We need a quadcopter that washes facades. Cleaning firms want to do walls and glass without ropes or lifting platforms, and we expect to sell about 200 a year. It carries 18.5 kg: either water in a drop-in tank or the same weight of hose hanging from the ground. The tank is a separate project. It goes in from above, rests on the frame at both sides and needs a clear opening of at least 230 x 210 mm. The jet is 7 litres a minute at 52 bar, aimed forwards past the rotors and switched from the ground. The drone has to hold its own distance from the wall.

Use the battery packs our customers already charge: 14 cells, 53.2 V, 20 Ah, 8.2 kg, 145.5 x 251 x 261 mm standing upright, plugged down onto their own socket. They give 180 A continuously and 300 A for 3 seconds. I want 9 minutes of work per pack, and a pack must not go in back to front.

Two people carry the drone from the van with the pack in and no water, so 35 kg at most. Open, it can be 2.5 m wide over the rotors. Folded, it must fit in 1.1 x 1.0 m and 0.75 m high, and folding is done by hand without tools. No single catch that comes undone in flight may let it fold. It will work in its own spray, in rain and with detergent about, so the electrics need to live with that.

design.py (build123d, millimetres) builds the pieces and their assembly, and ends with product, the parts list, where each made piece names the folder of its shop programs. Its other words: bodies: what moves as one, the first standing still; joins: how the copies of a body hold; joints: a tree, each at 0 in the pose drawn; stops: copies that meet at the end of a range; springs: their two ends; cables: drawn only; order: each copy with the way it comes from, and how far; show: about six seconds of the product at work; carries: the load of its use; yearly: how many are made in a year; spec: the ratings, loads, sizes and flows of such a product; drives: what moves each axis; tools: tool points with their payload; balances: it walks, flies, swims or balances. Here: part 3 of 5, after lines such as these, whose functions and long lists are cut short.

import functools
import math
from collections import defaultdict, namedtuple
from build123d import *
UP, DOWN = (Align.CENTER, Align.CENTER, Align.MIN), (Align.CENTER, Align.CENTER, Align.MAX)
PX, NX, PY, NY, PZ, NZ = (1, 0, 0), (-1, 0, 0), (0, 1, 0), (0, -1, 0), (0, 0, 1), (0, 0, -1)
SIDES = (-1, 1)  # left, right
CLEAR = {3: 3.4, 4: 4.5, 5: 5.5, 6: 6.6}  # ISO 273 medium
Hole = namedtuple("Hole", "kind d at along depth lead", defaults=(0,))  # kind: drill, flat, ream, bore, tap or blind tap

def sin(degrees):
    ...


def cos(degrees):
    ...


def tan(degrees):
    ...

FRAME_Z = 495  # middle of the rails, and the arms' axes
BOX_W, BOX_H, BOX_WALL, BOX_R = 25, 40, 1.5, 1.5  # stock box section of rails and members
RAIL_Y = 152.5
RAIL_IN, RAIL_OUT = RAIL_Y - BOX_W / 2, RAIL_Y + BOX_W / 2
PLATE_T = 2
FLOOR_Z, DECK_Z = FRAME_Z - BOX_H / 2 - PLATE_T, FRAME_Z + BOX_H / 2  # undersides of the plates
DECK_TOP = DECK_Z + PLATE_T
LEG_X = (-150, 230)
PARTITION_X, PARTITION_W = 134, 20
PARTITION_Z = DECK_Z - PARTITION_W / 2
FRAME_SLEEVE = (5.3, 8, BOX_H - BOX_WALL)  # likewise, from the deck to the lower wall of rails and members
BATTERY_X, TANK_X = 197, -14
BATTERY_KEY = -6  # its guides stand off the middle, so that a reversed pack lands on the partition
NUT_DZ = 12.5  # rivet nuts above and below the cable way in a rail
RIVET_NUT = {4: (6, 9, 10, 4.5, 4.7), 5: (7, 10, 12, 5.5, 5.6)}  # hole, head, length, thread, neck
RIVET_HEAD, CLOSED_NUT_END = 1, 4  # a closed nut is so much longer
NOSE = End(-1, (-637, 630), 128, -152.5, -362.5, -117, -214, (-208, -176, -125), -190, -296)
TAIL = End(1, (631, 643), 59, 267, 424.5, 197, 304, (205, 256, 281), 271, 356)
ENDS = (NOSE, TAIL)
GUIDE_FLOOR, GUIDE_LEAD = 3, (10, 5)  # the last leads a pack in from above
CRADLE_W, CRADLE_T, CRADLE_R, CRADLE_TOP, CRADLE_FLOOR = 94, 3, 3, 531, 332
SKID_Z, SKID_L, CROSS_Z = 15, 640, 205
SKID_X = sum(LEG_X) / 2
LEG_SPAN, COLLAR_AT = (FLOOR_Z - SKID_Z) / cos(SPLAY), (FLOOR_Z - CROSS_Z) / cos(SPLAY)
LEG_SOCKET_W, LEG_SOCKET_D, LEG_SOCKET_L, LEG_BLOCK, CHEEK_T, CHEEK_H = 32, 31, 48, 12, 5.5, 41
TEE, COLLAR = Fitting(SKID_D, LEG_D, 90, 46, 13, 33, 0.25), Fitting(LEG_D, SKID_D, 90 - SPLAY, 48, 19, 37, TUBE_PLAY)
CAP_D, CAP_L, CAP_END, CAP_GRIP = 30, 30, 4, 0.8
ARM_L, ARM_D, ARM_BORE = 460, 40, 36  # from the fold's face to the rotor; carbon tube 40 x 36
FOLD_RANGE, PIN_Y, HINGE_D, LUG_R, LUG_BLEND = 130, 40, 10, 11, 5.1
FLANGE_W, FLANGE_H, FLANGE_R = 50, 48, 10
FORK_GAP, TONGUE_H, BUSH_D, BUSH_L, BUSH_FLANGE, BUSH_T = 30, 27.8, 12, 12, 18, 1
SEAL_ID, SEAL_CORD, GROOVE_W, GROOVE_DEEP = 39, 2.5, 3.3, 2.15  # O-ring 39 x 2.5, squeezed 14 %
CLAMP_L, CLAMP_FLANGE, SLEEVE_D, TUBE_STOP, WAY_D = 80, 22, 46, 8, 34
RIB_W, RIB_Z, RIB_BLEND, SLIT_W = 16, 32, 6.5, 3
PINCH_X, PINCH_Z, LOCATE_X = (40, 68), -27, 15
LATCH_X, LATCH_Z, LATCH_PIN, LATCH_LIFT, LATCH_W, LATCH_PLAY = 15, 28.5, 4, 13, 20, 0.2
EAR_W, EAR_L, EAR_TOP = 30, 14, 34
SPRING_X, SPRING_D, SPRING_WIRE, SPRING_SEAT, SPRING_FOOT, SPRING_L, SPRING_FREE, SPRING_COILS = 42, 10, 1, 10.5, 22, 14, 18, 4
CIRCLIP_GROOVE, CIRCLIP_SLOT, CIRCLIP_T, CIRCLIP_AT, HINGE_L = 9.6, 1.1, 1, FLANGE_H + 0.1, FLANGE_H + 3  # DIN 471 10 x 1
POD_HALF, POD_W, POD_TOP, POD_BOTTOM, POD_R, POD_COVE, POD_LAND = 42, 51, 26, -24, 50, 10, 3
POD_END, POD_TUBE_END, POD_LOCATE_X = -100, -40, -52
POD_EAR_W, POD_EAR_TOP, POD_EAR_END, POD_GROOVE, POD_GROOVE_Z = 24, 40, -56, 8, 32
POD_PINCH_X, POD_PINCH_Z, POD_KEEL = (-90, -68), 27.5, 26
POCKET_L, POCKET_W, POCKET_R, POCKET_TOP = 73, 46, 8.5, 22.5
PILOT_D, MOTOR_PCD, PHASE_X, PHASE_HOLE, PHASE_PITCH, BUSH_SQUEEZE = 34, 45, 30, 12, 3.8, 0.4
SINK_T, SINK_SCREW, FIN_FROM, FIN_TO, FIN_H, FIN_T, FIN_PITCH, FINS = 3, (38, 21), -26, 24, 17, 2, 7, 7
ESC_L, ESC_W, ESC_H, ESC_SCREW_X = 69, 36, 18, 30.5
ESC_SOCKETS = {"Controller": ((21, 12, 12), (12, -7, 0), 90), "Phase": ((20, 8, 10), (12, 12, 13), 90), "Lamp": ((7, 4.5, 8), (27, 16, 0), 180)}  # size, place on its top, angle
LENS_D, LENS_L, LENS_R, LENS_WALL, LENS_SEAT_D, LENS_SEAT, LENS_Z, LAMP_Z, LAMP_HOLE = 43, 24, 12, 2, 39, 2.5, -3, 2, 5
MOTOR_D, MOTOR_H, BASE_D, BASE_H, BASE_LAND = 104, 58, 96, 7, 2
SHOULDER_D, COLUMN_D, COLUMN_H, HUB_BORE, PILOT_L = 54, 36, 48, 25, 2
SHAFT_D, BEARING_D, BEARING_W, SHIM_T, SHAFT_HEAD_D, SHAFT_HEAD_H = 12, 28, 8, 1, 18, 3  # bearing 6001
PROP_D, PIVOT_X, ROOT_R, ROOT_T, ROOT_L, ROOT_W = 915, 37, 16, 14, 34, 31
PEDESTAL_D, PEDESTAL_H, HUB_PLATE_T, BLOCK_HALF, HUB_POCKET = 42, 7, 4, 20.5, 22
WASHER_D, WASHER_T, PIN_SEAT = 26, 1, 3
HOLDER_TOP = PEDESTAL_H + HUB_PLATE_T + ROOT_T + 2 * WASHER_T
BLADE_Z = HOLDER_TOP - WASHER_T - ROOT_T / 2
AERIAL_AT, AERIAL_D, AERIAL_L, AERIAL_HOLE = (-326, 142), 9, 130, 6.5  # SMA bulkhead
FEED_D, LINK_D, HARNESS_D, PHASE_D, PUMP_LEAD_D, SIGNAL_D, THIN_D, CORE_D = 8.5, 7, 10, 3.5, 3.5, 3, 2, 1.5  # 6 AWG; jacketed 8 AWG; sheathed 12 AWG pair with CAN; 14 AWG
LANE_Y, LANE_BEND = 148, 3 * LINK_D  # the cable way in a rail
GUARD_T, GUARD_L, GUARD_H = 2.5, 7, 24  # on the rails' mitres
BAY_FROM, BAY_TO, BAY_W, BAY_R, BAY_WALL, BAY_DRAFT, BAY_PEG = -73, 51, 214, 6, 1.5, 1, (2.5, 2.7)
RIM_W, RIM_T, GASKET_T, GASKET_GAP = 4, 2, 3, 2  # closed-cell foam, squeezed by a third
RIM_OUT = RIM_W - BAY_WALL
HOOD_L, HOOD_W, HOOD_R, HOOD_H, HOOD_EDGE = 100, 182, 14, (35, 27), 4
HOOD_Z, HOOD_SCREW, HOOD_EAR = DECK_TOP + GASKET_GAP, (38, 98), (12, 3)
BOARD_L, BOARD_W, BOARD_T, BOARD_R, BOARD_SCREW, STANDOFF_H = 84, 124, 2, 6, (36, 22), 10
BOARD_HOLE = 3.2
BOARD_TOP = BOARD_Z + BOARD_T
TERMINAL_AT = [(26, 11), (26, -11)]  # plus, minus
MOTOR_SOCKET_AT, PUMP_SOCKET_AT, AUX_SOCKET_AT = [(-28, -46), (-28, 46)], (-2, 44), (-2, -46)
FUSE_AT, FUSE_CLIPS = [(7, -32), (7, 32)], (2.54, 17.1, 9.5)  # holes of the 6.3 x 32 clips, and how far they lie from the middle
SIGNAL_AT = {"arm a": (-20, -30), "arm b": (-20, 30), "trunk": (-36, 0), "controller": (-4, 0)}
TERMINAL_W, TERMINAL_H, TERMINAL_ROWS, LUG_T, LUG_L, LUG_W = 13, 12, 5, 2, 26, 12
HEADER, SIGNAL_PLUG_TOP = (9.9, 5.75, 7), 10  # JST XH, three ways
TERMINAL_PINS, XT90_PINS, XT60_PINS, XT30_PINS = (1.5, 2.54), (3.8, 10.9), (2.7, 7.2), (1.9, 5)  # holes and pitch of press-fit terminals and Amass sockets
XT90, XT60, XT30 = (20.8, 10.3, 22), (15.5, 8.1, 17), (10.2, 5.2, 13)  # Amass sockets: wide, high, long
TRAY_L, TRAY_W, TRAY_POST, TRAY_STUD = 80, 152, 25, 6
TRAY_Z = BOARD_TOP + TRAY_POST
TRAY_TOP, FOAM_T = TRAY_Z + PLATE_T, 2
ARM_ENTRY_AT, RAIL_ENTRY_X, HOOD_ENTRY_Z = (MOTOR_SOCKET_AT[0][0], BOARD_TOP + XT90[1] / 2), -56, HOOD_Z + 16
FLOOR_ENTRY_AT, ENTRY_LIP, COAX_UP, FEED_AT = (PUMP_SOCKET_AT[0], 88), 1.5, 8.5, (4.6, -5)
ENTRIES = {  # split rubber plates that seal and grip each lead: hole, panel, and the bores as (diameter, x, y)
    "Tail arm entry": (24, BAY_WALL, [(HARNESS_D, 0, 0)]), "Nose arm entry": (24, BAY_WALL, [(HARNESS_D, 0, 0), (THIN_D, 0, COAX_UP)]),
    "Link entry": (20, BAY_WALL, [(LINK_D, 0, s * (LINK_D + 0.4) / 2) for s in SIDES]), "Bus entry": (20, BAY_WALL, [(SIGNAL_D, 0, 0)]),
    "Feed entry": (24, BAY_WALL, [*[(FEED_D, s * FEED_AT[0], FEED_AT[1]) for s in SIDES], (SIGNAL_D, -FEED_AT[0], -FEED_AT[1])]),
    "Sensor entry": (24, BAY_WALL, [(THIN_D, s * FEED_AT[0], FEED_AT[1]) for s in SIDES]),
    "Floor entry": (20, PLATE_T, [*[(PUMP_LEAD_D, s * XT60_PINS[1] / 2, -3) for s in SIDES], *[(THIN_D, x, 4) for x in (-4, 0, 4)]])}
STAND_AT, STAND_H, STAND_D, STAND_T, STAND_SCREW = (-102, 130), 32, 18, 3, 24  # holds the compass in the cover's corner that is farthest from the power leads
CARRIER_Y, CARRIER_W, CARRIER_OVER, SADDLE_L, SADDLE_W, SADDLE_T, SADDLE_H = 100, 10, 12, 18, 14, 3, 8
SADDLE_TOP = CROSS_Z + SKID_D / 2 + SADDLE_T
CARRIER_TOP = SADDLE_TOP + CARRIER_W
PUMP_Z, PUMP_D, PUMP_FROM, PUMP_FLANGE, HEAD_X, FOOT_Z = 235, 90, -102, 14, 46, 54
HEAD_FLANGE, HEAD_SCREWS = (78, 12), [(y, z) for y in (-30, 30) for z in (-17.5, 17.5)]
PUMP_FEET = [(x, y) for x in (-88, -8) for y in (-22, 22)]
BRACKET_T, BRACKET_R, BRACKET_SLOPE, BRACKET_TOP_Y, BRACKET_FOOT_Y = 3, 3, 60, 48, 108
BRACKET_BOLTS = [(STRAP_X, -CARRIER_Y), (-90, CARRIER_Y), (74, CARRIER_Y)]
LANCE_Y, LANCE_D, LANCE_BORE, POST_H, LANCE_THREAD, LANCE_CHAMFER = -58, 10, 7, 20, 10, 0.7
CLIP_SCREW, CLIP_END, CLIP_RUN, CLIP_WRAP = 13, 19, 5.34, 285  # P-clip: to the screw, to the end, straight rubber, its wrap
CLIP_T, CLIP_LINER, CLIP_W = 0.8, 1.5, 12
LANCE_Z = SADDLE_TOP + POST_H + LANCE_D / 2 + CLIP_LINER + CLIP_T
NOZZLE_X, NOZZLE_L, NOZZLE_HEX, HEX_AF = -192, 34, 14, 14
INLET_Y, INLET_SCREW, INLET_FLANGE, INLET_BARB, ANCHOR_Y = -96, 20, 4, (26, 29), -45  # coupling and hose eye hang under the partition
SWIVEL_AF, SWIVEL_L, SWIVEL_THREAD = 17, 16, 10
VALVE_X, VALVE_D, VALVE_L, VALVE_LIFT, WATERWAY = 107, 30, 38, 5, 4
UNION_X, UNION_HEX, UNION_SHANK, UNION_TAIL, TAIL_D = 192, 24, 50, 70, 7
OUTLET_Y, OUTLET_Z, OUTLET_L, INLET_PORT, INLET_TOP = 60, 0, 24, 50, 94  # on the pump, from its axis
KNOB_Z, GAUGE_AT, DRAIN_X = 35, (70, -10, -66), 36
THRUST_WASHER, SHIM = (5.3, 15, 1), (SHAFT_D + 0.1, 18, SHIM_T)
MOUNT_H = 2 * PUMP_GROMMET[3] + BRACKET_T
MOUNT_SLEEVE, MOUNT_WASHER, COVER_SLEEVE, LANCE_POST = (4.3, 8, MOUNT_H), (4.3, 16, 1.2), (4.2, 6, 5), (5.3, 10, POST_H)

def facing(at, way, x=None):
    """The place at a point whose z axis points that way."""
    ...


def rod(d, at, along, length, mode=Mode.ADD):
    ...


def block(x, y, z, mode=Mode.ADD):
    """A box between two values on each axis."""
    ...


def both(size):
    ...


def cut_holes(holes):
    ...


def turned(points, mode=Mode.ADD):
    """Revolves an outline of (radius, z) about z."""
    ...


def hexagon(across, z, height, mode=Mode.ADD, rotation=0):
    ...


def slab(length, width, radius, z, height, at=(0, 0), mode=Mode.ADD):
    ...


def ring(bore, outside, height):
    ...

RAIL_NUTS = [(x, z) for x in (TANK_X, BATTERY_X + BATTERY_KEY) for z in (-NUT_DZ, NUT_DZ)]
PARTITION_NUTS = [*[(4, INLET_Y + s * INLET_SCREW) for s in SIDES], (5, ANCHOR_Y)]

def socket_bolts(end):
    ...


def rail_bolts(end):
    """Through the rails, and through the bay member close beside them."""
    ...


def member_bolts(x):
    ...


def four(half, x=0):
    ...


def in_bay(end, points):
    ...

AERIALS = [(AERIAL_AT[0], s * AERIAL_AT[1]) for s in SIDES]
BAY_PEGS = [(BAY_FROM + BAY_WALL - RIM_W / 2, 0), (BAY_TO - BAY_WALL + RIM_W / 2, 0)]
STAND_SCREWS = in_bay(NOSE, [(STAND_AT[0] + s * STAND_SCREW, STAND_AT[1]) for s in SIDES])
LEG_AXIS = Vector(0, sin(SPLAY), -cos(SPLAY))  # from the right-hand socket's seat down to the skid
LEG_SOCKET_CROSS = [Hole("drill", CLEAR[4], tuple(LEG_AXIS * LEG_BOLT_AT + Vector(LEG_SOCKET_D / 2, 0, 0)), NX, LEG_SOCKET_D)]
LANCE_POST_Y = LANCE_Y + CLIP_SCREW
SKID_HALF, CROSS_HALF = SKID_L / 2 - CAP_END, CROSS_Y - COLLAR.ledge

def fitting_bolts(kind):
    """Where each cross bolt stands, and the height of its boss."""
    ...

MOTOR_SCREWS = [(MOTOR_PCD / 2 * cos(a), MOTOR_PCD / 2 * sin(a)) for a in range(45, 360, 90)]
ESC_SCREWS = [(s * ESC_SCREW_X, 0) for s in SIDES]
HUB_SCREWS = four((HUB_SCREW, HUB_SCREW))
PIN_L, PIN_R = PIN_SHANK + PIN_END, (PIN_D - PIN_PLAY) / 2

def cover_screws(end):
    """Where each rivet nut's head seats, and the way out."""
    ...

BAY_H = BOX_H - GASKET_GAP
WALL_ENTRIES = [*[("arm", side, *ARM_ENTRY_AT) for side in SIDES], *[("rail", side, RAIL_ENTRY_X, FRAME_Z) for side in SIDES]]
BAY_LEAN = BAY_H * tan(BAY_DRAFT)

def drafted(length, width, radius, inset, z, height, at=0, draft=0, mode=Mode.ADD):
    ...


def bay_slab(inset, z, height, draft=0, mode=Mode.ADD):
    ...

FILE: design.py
def hood_slab(inset, z, height, draft=0, mode=Mode.ADD):
    return drafted(HOOD_L, HOOD_W, HOOD_R, inset, z, height, 0, draft, mode)


def wall_hole(kind, side, x, z):
    return Hole("drill", ENTRIES["Tail arm entry" if kind == "arm" else "Link entry"][0], (x, side * BAY_W / 2, z - FLOOR_Z - PLATE_T), (0, -side, 0), RIM_W)


def make_bay_wall():
    """Stands round the board, its foot bedded in sealant on the floor; the deck presses the gasket on its rim."""
    with BuildPart() as wall:
        bay_slab(0, 0, BAY_H, BAY_DRAFT)
        bay_slab(-RIM_OUT, 0, RIM_T)
        bay_slab(BAY_WALL, 0, BAY_H - RIM_T, BAY_DRAFT, Mode.SUBTRACT)
        bay_slab(BAY_LEAN + RIM_W, 0, BAY_H, mode=Mode.SUBTRACT)
        cut_holes([wall_hole(*spot) for spot in WALL_ENTRIES])
        for p in BAY_PEGS:
            rod(BAY_PEG[0], (*p, 0), NZ, PLATE_T - 0.2)
    return wall.part


def make_bay_gasket():
    with BuildPart() as gasket:
        bay_slab(BAY_LEAN, 0, GASKET_T)
        bay_slab(BAY_LEAN + RIM_W, 0, GASKET_T, mode=Mode.SUBTRACT)
    return gasket.part


HOOD_HOLE = Hole("drill", ENTRIES["Feed entry"][0], (-HOOD_L / 2, 0, HOOD_ENTRY_Z - HOOD_Z), PX, RIM_W)


def hood_body(inset):
    fall = math.degrees(math.atan((HOOD_H[0] - HOOD_H[1]) / HOOD_L))
    with BuildPart(mode=Mode.PRIVATE) as body:
        hood_slab(inset, 0, 2 * HOOD_H[0], BAY_DRAFT)
        split(bisect_by=Plane((0, 0, sum(HOOD_H) / 2), z_dir=(sin(fall), 0, cos(fall))).offset(-inset), keep=Keep.BOTTOM)
        fillet(body.faces().sort_by(Axis.Z)[-1].edges(), HOOD_EDGE - inset)
    return body.part


def make_bay_hood():
    """Shuts the deck's window. Its ears seat on the rivet nuts, and so set the gasket's squeeze."""
    drop = GASKET_GAP - RIVET_HEAD
    with BuildPart() as hood:
        with BuildSketch(Plane.XY.offset(-drop)):
            with Locations(*[(x, 0) for x in both(2 * HOOD_SCREW[0])]):
                SlotCenterToCenter(2 * HOOD_SCREW[1], HOOD_EAR[0], rotation=90)
            with Locations(*four(HOOD_SCREW)):
                Circle(CLEAR[4] / 2, mode=Mode.SUBTRACT)
        extrude(amount=HOOD_EAR[1])
        hood_slab(-RIM_OUT, -drop, drop, mode=Mode.SUBTRACT)
        hood_slab(-RIM_OUT, 0, RIM_T)
        add(hood_body(0))
        add(hood_body(BAY_WALL), mode=Mode.SUBTRACT)
        cut_holes([HOOD_HOLE])
    return hood.part


def make_hood_gasket():
    with BuildPart() as gasket:
        hood_slab(-RIM_OUT, 0, GASKET_T)
        hood_slab(BAY_WALL, 0, GASKET_T, mode=Mode.SUBTRACT)
    return gasket.part


def entry(name):
    hole, panel, bores = ENTRIES[name]
    inner, outer, r = panel / 2, panel / 2 + ENTRY_LIP, hole / 2
    half = [(r, inner), (r + ENTRY_LIP, inner), (r + ENTRY_LIP, outer - 1), (r + ENTRY_LIP - 1, outer), (0, outer)]
    with BuildPart() as plate:
        turned([*[(radius, -z) for radius, z in half[::-1]], *half])
        for d, x, y in bores:
            rod(d, (x, y, -outer), PZ, 2 * outer, Mode.SUBTRACT)
    return plate.part


FOAM = (20, 26)


def make_receiver_stand():
    with BuildPart() as stand:
        with BuildSketch():
            SlotCenterToCenter(2 * STAND_SCREW, STAND_D)
            with Locations(*[(s * STAND_SCREW, 0) for s in SIDES]):
                Circle(CLEAR[4] / 2, mode=Mode.SUBTRACT)
        extrude(amount=STAND_T)
        rod(STAND_D - 2, (0, 0, 0), PZ, STAND_H)
        slab(FOAM[0] + 2, FOAM[1] + 2, 2, STAND_H - STAND_T, STAND_T)
        rod(STAND_D - 2 - 2 * BAY_WALL, (0, 0, 0), PZ, STAND_H - STAND_T, Mode.SUBTRACT)
    return stand.part


def make_distribution_board():
    with BuildPart() as board:
        slab(BOARD_L, BOARD_W, BOARD_R, 0, BOARD_T)
        cut_holes([Hole("drill", BOARD_HOLE, (*p, 0), PZ, BOARD_T) for p in four(BOARD_SCREW)])
        for spots, (d, pitch), rows in ((TERMINAL_AT, TERMINAL_PINS, (TERMINAL_ROWS, TERMINAL_ROWS)), (MOTOR_SOCKET_AT, XT90_PINS, (2, 1)),
                                        ([PUMP_SOCKET_AT], XT60_PINS, (2, 1)), ([AUX_SOCKET_AT], XT30_PINS, (2, 1))):
            with Locations(*spots), GridLocations(pitch, pitch, *rows):
                Cylinder(d / 2, BOARD_T, align=UP, mode=Mode.SUBTRACT)
        cut_holes([Hole("drill", FUSE_CLIPS[0], (x + s * out, y, 0), PZ, BOARD_T) for x, y in FUSE_AT for out in FUSE_CLIPS[1:] for s in SIDES])
    return board.part


PLUG_IN, PLUG_OUT, PLUG_GRIP, LUG_D = 7, 10, 0.02, 11


def make_power_terminal():
    with BuildPart() as terminal:
        Box(TERMINAL_W, TERMINAL_W, TERMINAL_H, align=UP)
        with GridLocations(TERMINAL_PINS[1], TERMINAL_PINS[1], TERMINAL_ROWS, TERMINAL_ROWS):
            Cylinder((TERMINAL_PINS[0] + PLUG_GRIP) / 2, BOARD_T + 1, align=DOWN)  # square pins, of which only the corners bite into the plating
        rod(6, (0, 0, TERMINAL_H), NZ, TERMINAL_H - 1, Mode.SUBTRACT)
    return terminal.part


def make_cable_lug():
    with BuildPart() as lug:
        Cylinder(LUG_W / 2, LUG_T, align=UP)
        block((0, LUG_L - 12), (-4, 4), (0, LUG_T))
        rod(LUG_D, (LUG_L, 0, LUG_D / 2), NX, 14)
        rod(6.4, (0, 0, 0), PZ, LUG_T, Mode.SUBTRACT)
    return lug.part


def keyed(size, inset, start, end, mode=Mode.ADD, place=Location()):
    """The outline of a connector, with two corners cut as its key, along y."""
    with BuildSketch(Plane.XZ.offset(-start), mode=Mode.PRIVATE) as outline:
        with Locations((0, size[1] / 2)):
            Rectangle(size[0] - 2 * inset, size[1] - 2 * inset)
        chamfer(outline.vertices().group_by(Axis.X)[0], size[1] / 5)
    add(place * extrude(outline.sketch, end - start, dir=PY, mode=Mode.PRIVATE), mode=mode)


def board_socket(size):
    with BuildPart(mode=Mode.PRIVATE) as socket:
        keyed(size, 0, 0, size[2])
        keyed(size, 0.8, size[2] - PLUG_IN, size[2], Mode.SUBTRACT)
    return socket.part


def lead_plug(size, inside=PLUG_IN, out=PLUG_OUT):
    with BuildPart() as plug:
        keyed(size, 0.8 - PLUG_GRIP, size[2] - inside, size[2])
        keyed(size, 0, size[2], size[2] + out)
    return plug.part


def make_motor_socket():
    return board_socket(XT90)


def make_motor_plug():
    return lead_plug(XT90)


def make_pump_socket():
    return board_socket(XT60)


def make_pump_plug():
    return lead_plug(XT60)


def make_aux_socket():
    return board_socket(XT30)


def make_aux_plug():
    return lead_plug(XT30)


def make_signal_socket():
    with BuildPart() as socket:
        Box(*HEADER, align=UP)
        block(both(HEADER[0] - 1.6), both(HEADER[1] - 1.6), (2, HEADER[2]), Mode.SUBTRACT)
        block(both(4), (0, HEADER[1]), (3, HEADER[2]), Mode.SUBTRACT)  # keyway
    return socket.part


def make_signal_plug():
    with BuildPart() as plug:
        block(both(HEADER[0] - 1.6 + PLUG_GRIP), both(HEADER[1] - 1.6 + PLUG_GRIP), (2, SIGNAL_PLUG_TOP))
        block(both(3.8), (0, HEADER[1] / 2), (3.5, SIGNAL_PLUG_TOP))
    return plug.part


# Cased modules on foam tape: place in the nose bay, what they stand on, the height of that, and size
MODULES = {"Flight controller": ((7, 0), "Avionics tray", TRAY_TOP, (48, 64, 18)), "Power module": ((7, -58), "Avionics tray", TRAY_TOP, (46, 32, 14)),
           "Radio receiver": ((7, 58), "Avionics tray", TRAY_TOP, (46, 28, 11)), "Wall radar": ((64, 0), "Nose deck", DECK_TOP, (22, 60, 20)),
           "Satellite receiver": (STAND_AT, "Receiver stand", DECK_TOP + RIVET_HEAD + STAND_H, (38, 44, 11))}
PORTS = {  # module, its end, and the place across it
    **{name: ("Flight controller", -1, y) for name, y in zip(("satellite", "radar", "bus", "pump", "flow", "valve"), range(-25, 30, 10))},
    "power in": ("Flight controller", 1, -22), "power out": ("Power module", 1, 6), "radio in": ("Flight controller", 1, 22), "radio out": ("Radio receiver", 1, -6)}
PORT, PORT_IN, PORT_OUT = (9, 5.6, 0), 4, 3


def on_module(port):
    name, way, y = PORTS[port]
    length, _, height = MODULES[name][3]
    return Location((way * length / 2, y, (height - PORT[1]) / 2), (0, 0, -90 * way))


def module(name):
    length, width, height = MODULES[name][3]
    with BuildPart() as case:
        slab(length, width, 2, 0, height)
        chamfer(case.edges().group_by(Axis.Z)[-1], 1.5)
        for port in PORTS:
            if PORTS[port][0] == name:
                keyed(PORT, 0.8, -PORT_IN, 0, Mode.SUBTRACT, on_module(port))
    return case.part


def make_module_plug():
    return lead_plug(PORT, PORT_IN, PORT_OUT)


def make_flight_controller():
    return module("Flight controller")


def make_power_module():
    return module("Power module")


def make_radio_receiver():
    return module("Radio receiver")


def make_satellite_receiver():
    return module("Satellite receiver")


def make_wall_radar():
    return module("Wall radar")


def make_foam_pad():
    with BuildPart() as pad:
        Box(*FOAM, FOAM_T, align=UP)
    return pad.part


def on_controller(kind):
    _, (x, y, z), angle = ESC_SOCKETS[kind]
    return Location((x, y, ESC_H + z), (0, 0, angle))


def make_speed_controller():
    (_, _, length), (x, y, z), _ = ESC_SOCKETS["Phase"]
    with BuildPart() as case:
        slab(ESC_L, ESC_W, 5, 0, ESC_H)
        block((x - length, x), (y - 6, y + 6), (ESC_H, ESC_H + z))
        for kind, (size, _, _) in ESC_SOCKETS.items():
            add(on_controller(kind) * board_socket(size))
        for p in ESC_SCREWS:
            rod(3, (*p, 0), PZ, 7, Mode.SUBTRACT)
    return case.part


def make_lamp_module():
    with BuildPart() as lamp:
        Cylinder(16, 1.6, align=UP)
        with Locations((0, 0, 1.6)), PolarLocations(8, 6):
            Box(5, 5, 1.6, align=UP)
    return lamp.part


SMA_D, SMA_L = 6.35, 8


def make_aerial():
    with BuildPart() as aerial:
        turned([(0, SMA_L), (0, -AERIAL_L), (2.5, -AERIAL_L), (3.5, 2 - AERIAL_L), (AERIAL_D / 2, -26), (AERIAL_D / 2 + 0.5, -24), (AERIAL_D / 2 + 0.5, 0), (SMA_D / 2, 0), (SMA_D / 2, SMA_L)])
    return aerial.part


def make_aerial_nut():
    with BuildPart() as nut:
        hexagon(8, 0, 2.5)
        rod(SMA_D, (0, 0, 0), PZ, 2.5, Mode.SUBTRACT)
    return nut.part


# ================================================================ standard parts
@functools.cache
def screw(standard, d, length):
    wide, high, key = {"ISO4762": {3: (5.5, 3, 2.5), 4: (7, 4, 3), 5: (8.5, 5, 4)}, "ISO7380": {3: (5.7, 1.65, 2), 4: (7.6, 2.2, 2.5), 5: (9.5, 2.75, 3), 6: (10.5, 3.3, 4)}}[standard][d]
    head = [(wide / 2, 0.9 * high), (wide / 2 - 0.1 * high, high)] if standard == "ISO4762" else [(wide / 2, 0.15 * high), (0.43 * wide, 0.55 * high), (0.22 * wide, high)]
    with BuildPart() as part:
        turned([(0, high), (0, -length), (0.38 * d, -length), (d / 2, 0.12 * d - length), (d / 2, 0), (wide / 2, 0), *head])
        hexagon(key, 0.45 * high, high, Mode.SUBTRACT)
    return part.part


@functools.cache
def lock_nut(d):
    flats, body, high = {4: (7, 3.2, 5), 5: (8, 4.7, 6.2), 6: (10, 5.2, 7)}[d]
    with BuildPart() as nut:
        hexagon(flats, 0, body)
        turned([(0, body), (0.47 * flats, body), (0.4 * flats, high), (0, high)])
        rod(d, (0, 0, 0), PZ, high, Mode.SUBTRACT)
    return nut.part


def rivet_nut(d, closed=False):
    hole, head, length, thread, neck = RIVET_NUT[d]
    r = hole / 2 - 0.05
    with BuildPart() as nut:
        turned([(neck / 2, RIVET_HEAD), (neck / 2, thread - length), (d / 2, thread - length), (d / 2, -length), (r - 0.4, -length), (r, 0.4 - length), (r, 0), (head / 2, 0), (head / 2, RIVET_HEAD)])
        if closed:
            turned([(0, 1 - length - CLOSED_NUT_END), (0, -length - CLOSED_NUT_END), (r - 0.4, -length - CLOSED_NUT_END), (r - 0.4, -length), (d / 2, -length), (d / 2, 1 - length - CLOSED_NUT_END)])
    return nut.part


def grommet(size):
    """Its inner flange stands on z = 0."""
    hole, bore, wide, flange, panel = size
    with BuildPart() as part:
        with Locations((0, 0, 0), (0, 0, flange + panel)):
            Cylinder(wide / 2, flange, align=UP)
        fillet(part.edges().filter_by(GeomType.CIRCLE), 0.4 * flange)
        rod(hole, (0, 0, flange), PZ, panel)
        rod(bore, (0, 0, 0), PZ, 2 * flange + panel, Mode.SUBTRACT)
    return part.part


def standoff(length, stud=0):
    with BuildPart() as part:
        hexagon(5.5, 0, length, rotation=30)
        rod(3, (0, 0, length), NZ, stud or length, Mode.SUBTRACT)
        if stud:
            rod(3, (0, 0, 0), NZ, stud)
    return part.part


INSERT_L = 18


def make_tube_insert():
    with BuildPart() as insert:
        Box(PARTITION_W - 2 * BOX_WALL, PARTITION_W - 2 * BOX_WALL, INSERT_L, align=DOWN)
        rod(5, (0, 0, 0), NZ, INSERT_L, Mode.SUBTRACT)
    return insert.part


def make_fold_bush():
    with BuildPart() as bush:
        turned([(HINGE_D / 2, BUSH_T), (HINGE_D / 2, BUSH_T - BUSH_L), (BUSH_D / 2 - 0.2, BUSH_T - BUSH_L), (BUSH_D / 2, BUSH_T - BUSH_L + 0.6), (BUSH_D / 2, 0), (BUSH_FLANGE / 2, 0), (BUSH_FLANGE / 2, BUSH_T)])
    return bush.part


def make_circlip():
    inner, back, lug, lug_w, gap, eye = CIRCLIP_GROOVE / 2, 1.8, 3.3, 3, 2.4, 1.5
    across_x = (gap + lug_w) / 2
    with BuildPart() as clip:
        with BuildSketch():
            with Locations((0, 0.2 * back)):
                Circle(inner + 0.8 * back)
            with Locations((0, -0.6 * inner)):
                Rectangle(gap + 2 * lug_w, inner + lug, align=(Align.CENTER, Align.MAX))
            Circle(inner + lug, mode=Mode.INTERSECT)
            Circle(inner, mode=Mode.SUBTRACT)
            Rectangle(gap, inner + 2 * lug, align=(Align.CENTER, Align.MAX), mode=Mode.SUBTRACT)
            with Locations(*[(s * across_x, -math.sqrt((inner + lug - eye) ** 2 - across_x ** 2)) for s in SIDES]):
                Circle(eye / 2, mode=Mode.SUBTRACT)
        extrude(amount=CIRCLIP_T)
    return clip.part


def make_cable_bush():
    """Its hole squeezes it by an eighth, and so shuts it round the three leads."""
    r, high = PHASE_HOLE / 2, POD_TOP - POCKET_TOP - 0.1
    with BuildPart() as bush:
        turned([(0, -1), (r + 0.45, -1), (r + 0.45, 0), (r + BUSH_SQUEEZE, 0), (r + BUSH_SQUEEZE, high - 0.7), (r - 0.3, high), (0, high)])
        with GridLocations(0, PHASE_PITCH, 1, 3):
            Cylinder(PHASE_D / 2, 4 * high, mode=Mode.SUBTRACT)
    return bush.part


def make_fold_seal():
    with BuildPart() as seal:
        Torus((SEAL_ID + SEAL_CORD) / 2, SEAL_CORD / 2)
    return seal.part


def make_latch_pin():
    with BuildPart() as pin:
        Cylinder(LATCH_PIN / 2, EAR_W, align=UP)
        chamfer(pin.edges().filter_by(GeomType.CIRCLE), 0.4)
        Cylinder(LATCH_PIN / 2 - 0.8, EAR_W, align=UP, mode=Mode.SUBTRACT)
        block(both(0.48), (-LATCH_PIN, 0), (0, EAR_W), Mode.SUBTRACT)
    return pin.part


RACE_D, SHIELD_D = 17.1, 24  # bearing 6001


def make_bearing_inner():
    return ring(SHAFT_D, RACE_D, BEARING_W)

def make_bearing_outer():
    inner = RACE_D / 2 + 0.05
    with BuildPart() as outer:
        turned([(inner, 0.3), (SHIELD_D / 2, 0.3), (SHIELD_D / 2, 0), (BEARING_D / 2, 0), (BEARING_D / 2, BEARING_W), (SHIELD_D / 2, BEARING_W), (SHIELD_D / 2, BEARING_W - 0.3), (inner, BEARING_W - 0.3)])
    return outer.part


CLIP_LEGS = 2 * CLIP_T + 0.2


def clip_band(d):
    r, knee = d / 2 + CLIP_LINER + CLIP_T / 2, 1.5 + CLIP_T / 2
    centre, upper = r + CLIP_T / 2, CLIP_LEGS - CLIP_T / 2
    fall = math.degrees(math.asin((centre - upper - knee) / (r + knee)))
    with BuildPart() as band:
        with BuildLine(Plane.XZ) as path:
            Line((CLIP_END, CLIP_T / 2), (0, CLIP_T / 2))
            CenterArc((0, centre), r, -90, -270 - fall)
            CenterArc(((r + knee) * cos(fall), upper + knee), knee, 180 - fall, 90 + fall)
            Line(((r + knee) * cos(fall), upper), (CLIP_END, upper))
        with BuildSketch(Plane(origin=(CLIP_END, 0, CLIP_T / 2), x_dir=PY, z_dir=NX)):
            Rectangle(CLIP_W, CLIP_T)
        sweep(path=path.line)
        with Locations((CLIP_SCREW, 0)):
            Cylinder(5.3 / 2, 10, mode=Mode.SUBTRACT)
        fillet(band.edges().filter_by(Axis.Z).group_by(Axis.X)[-1], 0.4 * CLIP_W)
    return band.part


def clip_liner(d):
    with BuildPart() as liner:
        with BuildSketch(Plane.YZ) as channel:  # grips the band's edges
            with Locations((0, CLIP_T + CLIP_LINER)):
                Rectangle(CLIP_W + 2.4, CLIP_T + CLIP_LINER, align=(Align.CENTER, Align.MAX))
            Rectangle(CLIP_W + 0.1, 2 * CLIP_T + 0.06, mode=Mode.SUBTRACT)
        extrude(amount=CLIP_RUN)
        revolve(channel.sketch, axis=Axis((0, 0, d / 2 + CLIP_LINER + CLIP_T), PY), revolution_arc=CLIP_WRAP)
    return liner.part


# ================================================================ where each copy stands, in the order of assembly
PLACES, BODIES, JOINS = defaultdict(list), defaultdict(list), []
FLIP = Rot(180, 0, 0)


def point(place, at):
    return [round(v, 3) for v in (place * Pos(*at)).position]


def heading(place, way):
    return [round(v, 6) for v in (place * Pos(*way)).position - place.position]


def latest(name):
    return f"{name}-{len(PLACES[name])}"


def put(names, place=Location(), way=PZ, travel=60, body="frame", **joined):
    """A step that brings in a copy of each piece named, from that way of its own; press="Rail" joins the first to the latest rail."""
    copies = []
    for name in names.split(" + "):
        PLACES[name].append(place)
        copies.append(latest(name))
    BODIES[body] += copies
    JOINS.extend([copies[0], latest(other), how] for how, other in joined.items())
    return {"put": copies, "from": heading(place, way), "travel": travel}


def together(*steps):
    return {**steps[0], "put": [copy for step in steps for copy in step["put"]]}


def built_aside(name, steps, way, travel):
    return [{"group": name, "steps": steps}, {"put": [f"@{name}"], "from": list(way), "travel": travel}]


def drive(name, place, body="frame", travel=0, **joined):
    """A screw goes in along its axis. Each one without a lock nut takes threadlocker, which is listed, as glue, on the motors only"""
    return put(name, place, PZ, travel or int(name.split("x")[-1]) + 2, body, **joined)


def bolt(name, place, grip, body="frame"):
    return [drive(name, place, body), put(f"Lock nut {name.split()[-1][:2]}", place * Pos(0, 0, -grip) * FLIP, PZ, 14, body)]


def on_rail(x, side, z=0, inside=False):
    """On a rail's side wall, facing away from it."""
    return facing((x, side * (RAIL_IN if inside else RAIL_OUT), FRAME_Z + z), (0, -side if inside else side, 0), PX)


# ---------------------------------------------------------------- frame
RAILS = {-1: "Left rail", 1: "Right rail"}
Arm = namedtuple("Arm", "number end side hand spin blade_angle pod fold")  # spin 1 is anticlockwise from above


def arm_at(number, end, side, blade_angle):
    pod = Location((end.motor[0], side * end.motor[1], FRAME_Z), (0, 0, side * end.heading))
    return Arm(number, end, side, side * end.way, -side * end.way, blade_angle, pod, pod * Pos(-ARM_L, 0, 0))


ARMS = [arm_at(1, NOSE, -1, 158), arm_at(2, TAIL, -1, 35), arm_at(3, NOSE, 1, 20), arm_at(4, TAIL, 1, 153)]
HAND = {1: "A", -1: "B"}


def rail_steps(side):
    rail = RAILS[side]
    return [put(rail, Pos(0, side * RAIL_Y, FRAME_Z)),
            *[put("Rivet nut M5", on_rail(x, side, s * NUT_DZ), travel=15, crimp=rail) for x in LEG_X for s in SIDES],
            *[put("Rivet nut M5", on_rail(x, side, z, True), travel=15, crimp=rail) for x, z in RAIL_NUTS],
            *[put("Rivet nut M4", on_rail(end.cover_screw_x, side), travel=15, crimp=rail) for end in ENDS],
            *[put("Rail guard", facing((end.board_x + end.way * (RAIL_ENTRY_X - LANE_BEND), side * (LANE_Y - LANE_BEND), FRAME_Z), (0, 0, end.way * side), (end.way, 0, 0)),
                  PX, GUARD_L + 5, glue=rail) for end in ENDS]]


def member_steps(end):
    return [put("Bay member", Location((end.bay_x, 0, FRAME_Z), (0, 0, 90))),
            put("End member", Location((end.end_x, 0, FRAME_Z), (0, 0, 90 * end.way))),
            *[put("Rivet nut M4", facing(at, out), travel=15, crimp="End member") for at, out in cover_screws(end)[2:]]]


def socket_steps(arm):
    socket = f"Arm socket {HAND[arm.hand]}"
    return built_aside(f"socket {arm.number}", [
        put(socket, arm.fold),
        *[put("Fold bush", arm.fold * facing((0, arm.hand * PIN_Y, s * TONGUE_H / 2), (0, 0, s)), travel=12, press=socket) for s in SIDES],
        put("Fold seal", arm.fold * facing((SEAL_CORD / 2 - GROOVE_DEEP, 0, 0), PX), travel=10, press=socket)], PZ, 80)


BAY = {end: Location((end.board_x, 0, 0), (0, 0, 90 - 90 * end.way)) for end in ENDS}
END_NAME = {NOSE: "Nose", TAIL: "Tail"}


def floor_steps(end):
    floor = f"{END_NAME[end]} floor"
    steps = [put(floor, Pos(0, 0, FLOOR_Z)), put("Bay wall", BAY[end] * Pos(0, 0, FLOOR_Z + PLATE_T), travel=20, glue=floor),
             put("Bay gasket", BAY[end] * Pos(0, 0, FLOOR_Z + PLATE_T + BAY_H), travel=10, glue="Bay wall")]
    for p in in_bay(end, four(BOARD_SCREW)):
        steps += [put(f"Standoff M3x{STANDOFF_H}", Pos(*p, FLOOR_Z + PLATE_T), travel=50), drive("Button screw M3x6", Pos(*p, FLOOR_Z) * FLIP)]
    for p in AERIALS * (end is NOSE):
        steps += [put("Aerial", Pos(*p, FLOOR_Z), NZ, 15), put("Aerial nut", Pos(*p, FLOOR_Z + PLATE_T), travel=12)]
    return built_aside(floor.lower(), steps, NZ, 60)


def deck_steps(end):
    deck = f"{END_NAME[end]} deck"
    return built_aside(deck.lower(), [put(deck, Pos(0, 0, DECK_Z)),
                                      *[put("Closed rivet nut M4", Pos(*p, DECK_TOP), travel=20, crimp=deck) for p in in_bay(end, four(HOOD_SCREW))],
                                      *[put("Rivet nut M4", Pos(*p, DECK_TOP), travel=15, crimp=deck) for p in STAND_SCREWS * (end is NOSE)]], PZ, 40)


def on_board(end, at, angle=0, z=0):
    return BAY[end] * Location((*at, BOARD_TOP + z), (0, 0, angle))


def outward(at):
    return 0 if at[1] > 0 else 180


LINK_LUGS = {end: [on_board(end, at, 180, TERMINAL_H + LUG_T) * FLIP for at in TERMINAL_AT] for end in ENDS}
FEED_LUGS = [on_board(TAIL, at, 180, TERMINAL_H + LUG_T) for at in TERMINAL_AT]  # back to back with the link's
BOARD_SOCKETS = [*[("Motor", at) for at in MOTOR_SOCKET_AT], ("Pump", PUMP_SOCKET_AT), ("Aux", AUX_SOCKET_AT)]
FLOOR_ENTRY = BAY[NOSE] * Pos(*FLOOR_ENTRY_AT, FLOOR_Z + PLATE_T / 2)
HOOD_ENTRY = {end: BAY[end] * facing(((BAY_WALL - HOOD_L) / 2 + HOOD_HOLE.at[2] * tan(BAY_DRAFT), 0, HOOD_ENTRY_Z), NX, NY) for end in ENDS}


def board_steps(end):
    """The board goes in through the deck's window. Finished leads, with their plugs and lugs, pass along rails and arms and through the open holes; the split entries then close round them."""
    board, tail = "Distribution board", end is TAIL
    fitted = [put(board, on_board(end, (0, 0), z=-BOARD_T)), *[put("Power terminal", on_board(end, at), travel=15, press=board) for at in TERMINAL_AT]]
    plugs = []
    for kind, at in BOARD_SOCKETS:
        fitted.append(put(f"{kind} socket", on_board(end, at, outward(at)), travel=15, solder=board))
        if kind == "Motor" or not tail:
            place = on_board(end, at, outward(at))
            way_out = [heading(place, move) for move in ((0, PLUG_IN + 1, 0), (0, 0, 13), (0, -PLUG_IN - 5, 0), (0, 0, 40))]
            plugs.append({"put": put(f"{kind} plug", place, press=f"{kind} socket")["put"], "path": way_out})
    for at in SIGNAL_AT.values():
        fitted.append(put("Signal socket", on_board(end, at), travel=15, solder=board))
        plugs.append(put("Signal plug", on_board(end, at), travel=15, press="Signal socket"))
    steps = built_aside(f"{END_NAME[end].lower()} board", fitted, PZ, 60)
    steps += [drive("Button screw M3x6", on_board(end, p)) if tail else put(f"Standoff M3x{TRAY_POST}", on_board(end, p), travel=40) for p in four(BOARD_SCREW)]
    for kind, side, x, z in WALL_ENTRIES:
        name = f"{END_NAME[end]} arm entry" if kind == "arm" else "Link entry" if side == end.way else "Bus entry"
        steps.append(put(name, BAY[end] * facing((x, side * (BAY_W - BAY_WALL - BAY_LEAN) / 2, z), (0, side, 0), (-side, 0, 0)), NZ, 8))
        JOINS.append([latest(name), f"Bay wall-{1 + tail}", "snap"])
    steps += [] if tail else [put("Floor entry", FLOOR_ENTRY, NZ, 10, snap="Nose floor")]
    for k, at in enumerate(TERMINAL_AT):
        lugs = [LINK_LUGS[end][k], FEED_LUGS[k]][:1 + tail]
        steps += [{**put("Cable lug", place, travel=30), "from": list(PZ)} for place in lugs]
        steps.append(drive(f"Button screw M6x{8 + len(lugs) * LUG_T}", on_board(end, at, z=TERMINAL_H + len(lugs) * LUG_T)))
    return steps + plugs


def hood_steps(end):
    seat = BAY[end] * Pos(0, 0, HOOD_Z)
    steps = [put("Bay hood", seat), put("Hood gasket", seat * Pos(0, 0, -GASKET_T), NZ, 10, glue="Bay hood"),
             put("Feed entry" if end is TAIL else "Sensor entry", HOOD_ENTRY[end], travel=8, snap="Bay hood")]
    return [*built_aside(f"{END_NAME[end].lower()} hood", steps, PZ, 50),
            *[drive("Button screw M4x16", Pos(*p, DECK_TOP + RIVET_HEAD + HOOD_EAR[1])) for p in in_bay(end, four(HOOD_SCREW))]]


def rubber_mount(p, z):
    """The sleeve and the washer of a rubber mount that stands at that height."""
    return [put("Mount sleeve", Pos(*p, z), travel=12), put("Mount washer", Pos(*p, z + MOUNT_H), travel=12)]


def deck_bolts(end):
    grip = DECK_TOP - FLOOR_Z
    plain = socket_bolts(end) + member_bolts(end.end_x) + member_bolts(end.bay_x) * (end is NOSE)
    return [*[step for p in plain for step in bolt("Cap screw M4x50", Pos(*p, DECK_TOP), grip)],
            *[step for p in rail_bolts(end) for step in bolt("Button screw M5x55", Pos(*p, DECK_TOP), grip)]]


def guide_steps(x, lift, screw_name):
    places = [on_rail(x, side, 0, True) * Pos(0, 0, RIVET_HEAD + lift) for side in SIDES]
    return [step for place in places for step in (put("Guide block", place, travel=25), *[drive(screw_name, place * Pos(0, s * NUT_DZ, GUIDE_FLOOR), travel=45) for s in SIDES])]


PARTITION_ENDS = [facing((PARTITION_X, s * RAIL_IN, PARTITION_Z), (0, s, 0), PX) for s in SIDES]
BATTERY = Pos(BATTERY_X, 0, 0)
DOCK_BOLT_Z = DECK_TOP + MOUNT_H + MOUNT_WASHER[2]
FRAME_STEPS = [
    *floor_steps(NOSE),
    *[step for side in SIDES for step in built_aside(RAILS[side].lower(), rail_steps(side), PZ, 60)],
    *floor_steps(TAIL),
    *[step for end in ENDS for step in member_steps(end)],
    *built_aside("partition", [put("Partition", Location((PARTITION_X, 0, PARTITION_Z), (0, 0, 90))),
                               *[put("Tube insert", place, travel=25, press="Partition") for place in PARTITION_ENDS],
                               *[put(f"Rivet nut M{d}", Pos(PARTITION_X, y, PARTITION_Z - PARTITION_W / 2) * FLIP, travel=15, crimp="Partition") for d, y in PARTITION_NUTS]], PZ, 40),
    *[step for place in PARTITION_ENDS for step in (put("Crush sleeve", place * Pos(0, 0, BOX_WALL), travel=30), drive("Button screw M5x40", place * Pos(0, 0, BOX_WALL + BOX_W)))],
    *[put("Frame sleeve", Pos(*p, DECK_Z - FRAME_SLEEVE[2]), travel=45) for end in ENDS for p in rail_bolts(end) + member_bolts(end.bay_x) + member_bolts(end.end_x)],
    *[step for arm in ARMS for step in socket_steps(arm)],
    *[step for end in ENDS for step in deck_steps(end) + deck_bolts(end)],
    *built_aside("dock", [put("Battery socket", BATTERY), *[put("Pump grommet", Pos(*p, DECK_TOP), travel=15, snap="Battery socket") for p in member_bolts(TAIL.bay_x)]], PZ, 40),
    *[step for p in member_bolts(TAIL.bay_x) for step in rubber_mount(p, DECK_TOP) + bolt("Cap screw M4x65", Pos(*p, DOCK_BOLT_Z), DOCK_BOLT_Z - FLOOR_Z)],
    put("Battery cradle", BATTERY, NZ, 80),
    *guide_steps(BATTERY_X + BATTERY_KEY, CRADLE_T, "Button screw M5x20"),
    *guide_steps(TANK_X, 0, "Button screw M5x16")]
ON_FOAM = {name: BAY[NOSE] * Pos(*at, z + FOAM_T) for name, (at, _, z, _) in MODULES.items()}


def avionics_steps():
    steps = [put("Avionics tray", BAY[NOSE] * Pos(0, 0, TRAY_Z)), *[drive("Button screw M3x6", Pos(*p, TRAY_TOP)) for p in in_bay(NOSE, four(BOARD_SCREW))],
             put("Receiver stand", BAY[NOSE] * Pos(*STAND_AT, DECK_TOP + RIVET_HEAD), travel=20),
             *[drive("Button screw M4x16", Pos(*p, DECK_TOP + RIVET_HEAD + STAND_T)) for p in STAND_SCREWS]]
    for name, (_, base, _, _) in MODULES.items():
        steps += [put("Foam pad", ON_FOAM[name] * Pos(0, 0, -FOAM_T), travel=20, glue=base), put(name, ON_FOAM[name], travel=30, glue="Foam pad")]
    return steps + [put("Module plug", ON_FOAM[name] * on_module(port), PY, PORT_IN + 1, press=name) for port, (name, _, _) in PORTS.items()]


# ---------------------------------------------------------------- landing gear
def leg_seat(x, side):
    return Location((x, side * RAIL_Y, FLOOR_Z), (0, 0, 90 - 90 * side))


def cross_bolts(kind, place):
    return [step for (at, high), d in zip(fitting_bolts(kind), (kind.run, kind.branch))
            for step in bolt(f"Cap screw M4x{d + 15}", place * Pos(at + Vector(0, 0, high)), 2 * high)]


def leg_frame_steps(x):
    """A cross tube with its collars, two legs through these, and their sockets."""
    seats = {side: leg_seat(x, side) for side in SIDES}
    collars = {side: seat * facing(LEG_AXIS * COLLAR_AT, PX, -LEG_AXIS) for side, seat in seats.items()}
    steps = [put("Cross tube", Location((x, 0, CROSS_Z), (0, 0, 90)))]
    for side, seat in seats.items():
        steps += [put("Leg collar B", collars[side], NZ, 30), put("Leg", seat * facing((0, 0, 0), PX, LEG_AXIS), PZ, 30),
                  put("Leg collar A", collars[side], PZ, 30), *cross_bolts(COLLAR, collars[side])]
    for side, seat in seats.items():
        steps += [put("Leg socket", seat, -LEG_AXIS, LEG_SOCKET_L), *bolt("Cap screw M4x40", seat * facing(LEG_SOCKET_CROSS[0].at, PX), LEG_SOCKET_D)]
    return [*built_aside(f"legs at {x}", steps, NZ, 80),
            *[drive("Button screw M5x20", on_rail(x, side, s * NUT_DZ) * Pos(0, 0, RIVET_HEAD + CHEEK_T)) for side in SIDES for s in SIDES]]


def skid_steps(side):
    at_foot = lambda x: leg_seat(x, side) * facing(LEG_AXIS * LEG_SPAN, Vector(PX).cross(-LEG_AXIS), PX)
    skid, tees = at_foot(SKID_X), [at_foot(x) for x in LEG_X]
    return [*[put("Skid tee", tee, NY, 50) for tee in tees], put("Skid", skid, PX, SKID_L),
            *[step for tee in tees for step in cross_bolts(TEE, tee)],
            *[put("Skid cap", skid * facing((s * SKID_HALF, 0, 0), (s, 0, 0)), travel=CAP_L, press="Skid") for s in SIDES]]


GEAR_STEPS = [*[step for x in LEG_X for step in leg_frame_steps(x)], *[step for side in SIDES for step in skid_steps(side)]]

# ---------------------------------------------------------------- washing kit
PUMP, VALVE = Pos(0, 0, PUMP_Z), Pos(VALVE_X, LANCE_Y, LANCE_Z)
LANCE = Pos(0, LANCE_Y, LANCE_Z)
UNION = LANCE * facing((UNION_X, 0, 0), PX)
LANCE_CLIPS = [Location((x, LANCE_Y, SADDLE_TOP + POST_H), (0, 0, 90)) for x in LEG_X]
NOZZLE = LANCE * facing((NOZZLE_X, 0, 0), NX)
SWIVEL = PUMP * facing((HEAD_X + OUTLET_L - SWIVEL_THREAD, OUTLET_Y, OUTLET_Z), PX)
INLET = Pos(PARTITION_X, INLET_Y, PARTITION_Z - PARTITION_W / 2 - RIVET_HEAD)
SADDLES = [(x, y) for x in LEG_X for y in (-CARRIER_Y, LANCE_POST_Y, CARRIER_Y)]


def through_saddles(name, x, y, top):
    """A bolt down through a cross tube, with a second saddle under its nut."""
    under = Pos(x, y, 2 * CROSS_Z - SADDLE_TOP) * FLIP
    return [drive(name, Pos(x, y, top)), put("Saddle", under, travel=20), put("Lock nut M5", under, travel=14)]


WASH_STEPS = [
    *[put("Saddle", Pos(x, y, SADDLE_TOP), travel=20) for x, y in SADDLES],
    *[put("Pump carrier", Pos(0, s * CARRIER_Y, SADDLE_TOP + CARRIER_W / 2), travel=30) for s in SIDES],
    *[step for x, y in SADDLES if y != LANCE_POST_Y for step in through_saddles("Cap screw M5x45", x, y, CARRIER_TOP)],
    *[put("Lance post", Pos(x, LANCE_POST_Y, SADDLE_TOP), travel=25) for x in LEG_X],
    *built_aside("lance", [  # glue is thread sealant, here and on the gauge
        put("Valve body + Valve plunger", VALVE), put("Front lance", LANCE, NX, 20, glue="Valve body"), put("Rear lance", LANCE, PX, 20, glue="Valve body"),
        put("Lance union", UNION, travel=20, glue="Rear lance"),
        put("Lance clip liner + Lance clip", LANCE_CLIPS[0], PY, 70, clamp="Front lance"),
        put("Lance clip liner + Lance clip", LANCE_CLIPS[1], NY, 50, clamp="Lance union"),
        put("Nozzle", NOZZLE, travel=20, glue="Front lance"), put("Fan tip", NOZZLE * Pos(0, 0, NOZZLE_L), travel=12, glue="Nozzle"),
        put("Hose ferrule", UNION * Pos(0, 0, UNION_SHANK), travel=25, crimp="Lance union")], PZ, 30),
    *[step for x in LEG_X for step in through_saddles("Cap screw M5x55", x, LANCE_POST_Y, SADDLE_TOP + POST_H + CLIP_LEGS)],
    *built_aside("pump", [
        put("Pump bracket"),
        *[put("Pump grommet", Pos(*p, PUMP_Z + FOOT_Z), travel=15, snap="Pump bracket") for p in PUMP_FEET],
        put("Pump motor + Pump rotor", PUMP, NZ, 120),
        *[step for p in PUMP_FEET for step in (*rubber_mount(p, PUMP_Z + FOOT_Z), drive("Cap screw M4x20", Pos(*p, PUMP_Z + FOOT_Z + MOUNT_H + MOUNT_WASHER[2])))],
        put("Pump head", PUMP, PX, 100), *[drive("Cap screw M4x20", PUMP * facing((PUMP_FLANGE + HEAD_FLANGE[1], *p), PX), travel=80) for p in HEAD_SCREWS],
        put("Relief knob", PUMP, NY, 20),
        put("Inlet connector", PUMP * Pos(HEAD_X, 0, INLET_PORT), travel=20),
        put("Gauge + Gauge dial", PUMP * facing(GAUGE_AT, NY, PX), travel=30, glue="Gauge dial")], PZ, 400),
    *[step for p in BRACKET_BOLTS for step in bolt("Cap screw M4x20", Pos(*p, CARRIER_TOP + BRACKET_T), BRACKET_T + CARRIER_W)],
    *built_aside("hose end", [put("Hose swivel", SWIVEL), put("Hose ferrule", SWIVEL * Pos(0, 0, SWIVEL_L), travel=25, crimp="Hose swivel")], PX, SWIVEL_THREAD + 5),
    put("Inlet coupling", INLET, NZ, 30), *[drive("Button screw M4x16", INLET * Pos(0, s * INLET_SCREW, -INLET_FLANGE) * FLIP) for s in SIDES],
    put("Hose anchor", INLET * Pos(0, ANCHOR_Y - INLET_Y, 0) * FLIP, travel=40)]
JOINS.append(["Gauge-1", "Pump head-1", "glue"])
for moving, inside in (("valve plunger", "Valve plunger-1"), ("pump shaft", "Pump rotor-1")):
    BODIES["frame"].remove(inside)
    BODIES[moving].append(inside)


# ---------------------------------------------------------------- arms
def rotor_place(arm, z=0):
    x, y, _ = arm.pod.position
    return Location((x, y, FRAME_Z + POD_TOP + z), (0, 0, arm.blade_angle))


def motor_steps(arm):
    """Each bearing is pressed by its outer ring, with the spacer between. The shaft slides through, and its screw clamps the inner rings to the bell."""
    base, turning, fixed, rotor = arm.pod * Pos(0, 0, POD_TOP), rotor_place(arm), f"arm {arm.number}", f"rotor {arm.number}"
    bearing = lambda z, way: together(put("Bearing outer ring", base * Pos(0, 0, z), way, 20, fixed, press="Stator hub"), put("Bearing inner ring", base * Pos(0, 0, z), body=rotor))
    return built_aside(f"motor {arm.number}", [
        put("Stator hub", base, body=fixed), put("Stator stack + Stator coils", base, body=fixed, glue="Stator hub"),
        bearing(0, NZ), put("Bearing spacer", base * Pos(0, 0, BEARING_W), body=rotor), bearing(COLUMN_H - BEARING_W, PZ), put("Shim", base * Pos(0, 0, COLUMN_H), travel=10, body=rotor),
        *built_aside(f"bell {arm.number}", [put("Rotor bell", turning, body=rotor), put("Rotor shaft", turning, body=rotor, press="Rotor bell"),
                                            put("Magnet ring", turning, NZ, 45, rotor, glue="Rotor bell")], PZ, 60),
        put("Thrust washer", base * FLIP, travel=10, body=rotor), drive("Button screw M5x10", base * FLIP * Pos(0, 0, THRUST_WASHER[2]), rotor, glue="Rotor shaft")], PZ, 30)


def pod_steps(arm):
    pod, body = arm.pod, f"arm {arm.number}"
    return built_aside(f"pod {arm.number}", [
        put("Motor pod", pod, body=body), put("Cable bush", pod * Pos(PHASE_X, 0, POCKET_TOP), NZ, 10, body, press="Motor pod"), *motor_steps(arm),
        *[drive("Cap screw M4x12", pod * Pos(*p, POCKET_TOP) * FLIP, body, glue="Stator hub") for p in MOTOR_SCREWS],
        put("Lamp module", pod * facing((POD_HALF - LENS_SEAT, 0, LENS_Z), PX), travel=10, body=body, glue="Motor pod"),
        put("Lamp lens", pod * facing((POD_HALF, 0, LENS_Z), PX), travel=15, body=body, glue="Motor pod")], heading(pod, PX), POD_TUBE_END - POD_END + 5)


def controller_steps(arm):
    """The controller is plugged in below the open pod, on the slack of its leads, and then rises into it."""
    seat, body = arm.pod * Pos(0, 0, POD_BOTTOM), f"arm {arm.number}"
    under = lambda p: seat * Pos(*p, -SINK_T) * FLIP
    steps = [put("Heat sink", seat, body=body), put("Speed controller", seat, travel=20, body=body), *[drive("Cap screw M3x8", under(p), body) for p in ESC_SCREWS],
             *[put(f"{kind} plug", seat * on_controller(kind), PY, PLUG_IN + 2, body, press="Speed controller") for kind in ESC_SOCKETS]]
    return [*built_aside(f"controller {arm.number}", steps, NZ, 50), *[drive("Cap screw M3x8", under(p), body) for p in four(SINK_SCREW)]]


def arm_steps(arm):
    fold, pod, body, clamp, pin = arm.fold, arm.pod, f"arm {arm.number}", f"Fold clamp {HAND[arm.hand]}", arm.fold * Pos(0, arm.hand * PIN_Y, 0)
    steps = [
        put(clamp, fold, body=body), put("Arm tube", fold * Pos(TUBE_STOP, 0, 0), PX, CLAMP_L, body, clamp=clamp),
        drive("Cap screw M4x14", fold * Pos(LOCATE_X, 0, -RIB_Z) * FLIP, body),
        *[drive("Cap screw M4x16", fold * facing((x, arm.hand * RIB_W / 2, PINCH_Z), (0, arm.hand, 0)), body) for x in PINCH_X],
        *pod_steps(arm), drive("Cap screw M4x8", pod * Pos(POD_LOCATE_X, 0, -POD_KEEL) * FLIP, body),
        *[drive("Cap screw M4x20", pod * facing((x, POD_EAR_W / 2, POD_PINCH_Z), PY), body) for x in POD_PINCH_X], *controller_steps(arm)]
    JOINS.append([latest("Motor pod"), latest("Arm tube"), "clamp"])
    lock = pin * facing((CLAMP_FLANGE, 0, 0), PX)
    return [*built_aside(f"whole arm {arm.number}", steps, heading(fold, PX), 60), put("Fold pin", pin * Pos(0, 0, FLANGE_H / 2), travel=HINGE_L + 2, body=body),
            put("Circlip", pin * Pos(0, 0, FLANGE_H / 2 - CIRCLIP_AT) * Rot(0, 0, 90) * FLIP, travel=10, body=body, snap="Fold pin"),
            put("Latch spring", fold * Pos(SPRING_X, 0, SPRING_FOOT), travel=20, body=body), put("Latch lever", fold, travel=30, body=f"latch {arm.number}"),
            put("Latch pin", fold * facing((LATCH_X, -EAR_W / 2, LATCH_Z), PY), travel=EAR_W + 2, body=body, press=clamp),
            together(put("Lock body", lock, travel=20, body=body), put("Lock pin", lock, body=f"lock {arm.number}"))]


def pivot_place(arm, k, z):
    return rotor_place(arm, MOTOR_H) * Rot(0, 0, 180 * k) * Pos(PIVOT_X, 0, z)


BLADES = {1: "Blade CCW", -1: "Blade CW"}


def propeller_steps(arm):
    """The blades are weighed and paired to 0.1 g, and the whole propeller is balanced on a mandrel to 30 g mm."""
    hub, rotor, seat = rotor_place(arm, MOTOR_H), f"rotor {arm.number}", PEDESTAL_H + HUB_PLATE_T
    steps = [put("Blade holder", hub, body=rotor)]
    for k in (0, 1):
        blade, root = f"blade {arm.number}{'ab'[k]}", pivot_place(arm, k, BLADE_Z)
        moulding = [put("Blade bush", root, body=blade), put(BLADES[arm.spin], root, travel=20, body=blade, overmould="Blade bush")]
        steps += [put("Blade washer", pivot_place(arm, k, seat), travel=20, body=rotor), *built_aside(blade, moulding, PZ, 30),
                  put("Blade washer", pivot_place(arm, k, HOLDER_TOP - WASHER_T), travel=20, body=rotor)]
    steps.append(put("Hub plate", hub * Pos(0, 0, HOLDER_TOP), travel=20, body=rotor))
    for k in (0, 1):
        steps += [put("Blade pin", pivot_place(arm, k, HOLDER_TOP + HUB_PLATE_T), travel=PIN_L + 2, body=rotor),
                  put("Lock nut M6", pivot_place(arm, k, PEDESTAL_H) * FLIP, travel=15, body=rotor)]
    screws = [drive("Button screw M4x40", hub * Pos(*p, HOLDER_TOP + HUB_PLATE_T), rotor) for p in HUB_SCREWS]
    JOINS.extend([step["put"][0], f"Rotor bell-{arm.number}", "glue"] for step in screws)
    return [*built_aside(f"propeller {arm.number}", steps, PZ, 40), *screws]


def cover_steps(end, name):
    seats = [facing(at + out * RIVET_HEAD, out) for at, out in cover_screws(end)]
    shell = put(name)
    mounts = [step for seat in seats for step in (put("Grommet 8", seat, travel=12, snap=name), put("Cover sleeve", seat, travel=12, press="Grommet 8"))]
    return [*built_aside(name.lower(), [shell, *mounts], PZ, 150), *[drive("Button screw M4x16", seat * Pos(0, 0, COVER_SLEEVE[2])) for seat in seats]]


ORDER = [*FRAME_STEPS, *GEAR_STEPS, *[step for arm in ARMS for step in arm_steps(arm)], *[step for end in ENDS for step in board_steps(end)],
         *avionics_steps(), *[step for end in ENDS for step in hood_steps(end)], *WASH_STEPS,
         *cover_steps(NOSE, "Nose cover"), *cover_steps(TAIL, "Tail cover"), *[step for arm in ARMS for step in propeller_steps(arm)],
         put("Battery lid + Battery case + Battery base + Battery strap + Battery grip", BATTERY, PZ, 300, snap="Battery socket")]


# ================================================================ cables and hoses
def route(corners, body="frame", widest=60):
    """Points and directions along straight runs that are joined by the widest arcs that fit."""
    points = [Vector(corner) for corner in corners]
    runs = [b - a for a, b in zip(points, points[1:])]
    ways = [run.normalized() for run in runs]
    turns = [0, *[tan(a.get_angle(b) / 2) for a, b in zip(ways, ways[1:])], 0]
    spots = [(points[0], ways[0])]
    for k in range(1, len(runs)):
        cut = turns[k] * min(widest, *[(runs[j].length - 0.5) / (turns[j] + turns[j + 1]) for j in (k - 1, k)])
        spots += [(points[k] - ways[k - 1] * cut, ways[k - 1]), (points[k] + ways[k] * cut, ways[k])]
    return [[body, [round(v, 4) for v in at], [round(v, 6) for v in way]] for at, way in [*spots, (points[-1], ways[-1])]]


def cable(d, colour, *routes):
    return {"d": d, "finish": f"{colour} rubber", "through": [spot for part in routes for spot in part]}


def along(place, *corners):
    return [point(place, corner) for corner in corners]


def jog(start, end, way):
    """The two corners of an S-bend between points that a lead passes the same way."""
    start, end, way = Vector(start), Vector(end), Vector(way)
    cut = (end - start).length ** 2 / (4 * (end - start).dot(way))
    return [tuple(start + way * cut), tuple(end - way * cut)]


def from_lug(place):
    return point(place, (LUG_L, 0, LUG_D / 2))


def from_plug(place, size, aside=0, run=0):
    return point(place, (aside, size[2] + PLUG_OUT + run, size[1] / 2))


def from_port(port, run=0, aside=0):
    return point(ON_FOAM[PORTS[port][0]] * on_module(port), (aside, PORT_OUT + run, PORT[1] / 2))


def from_header(end, name, d=SIGNAL_D):
    return along(on_board(end, SIGNAL_AT[name]), (0, 0, SIGNAL_PLUG_TOP), (0, 0, SIGNAL_PLUG_TOP + bend(d)))


def bend(d):
    """The straight that a right-angled bend of three diameters' radius takes."""
    return 3 * d + 0.5


POLE_COLOURS = ("red", "black")
LOW_LAYER, HIGH_LAYER = BOARD_TOP + SIGNAL_PLUG_TOP + bend(SIGNAL_D), TRAY_Z - 3  # where thin leads cross under the tray
COIL_R, COIL_TURNS, COIL_STEPS, COIL_FROM, COIL_TO = 12, 4, 32, 20, 410
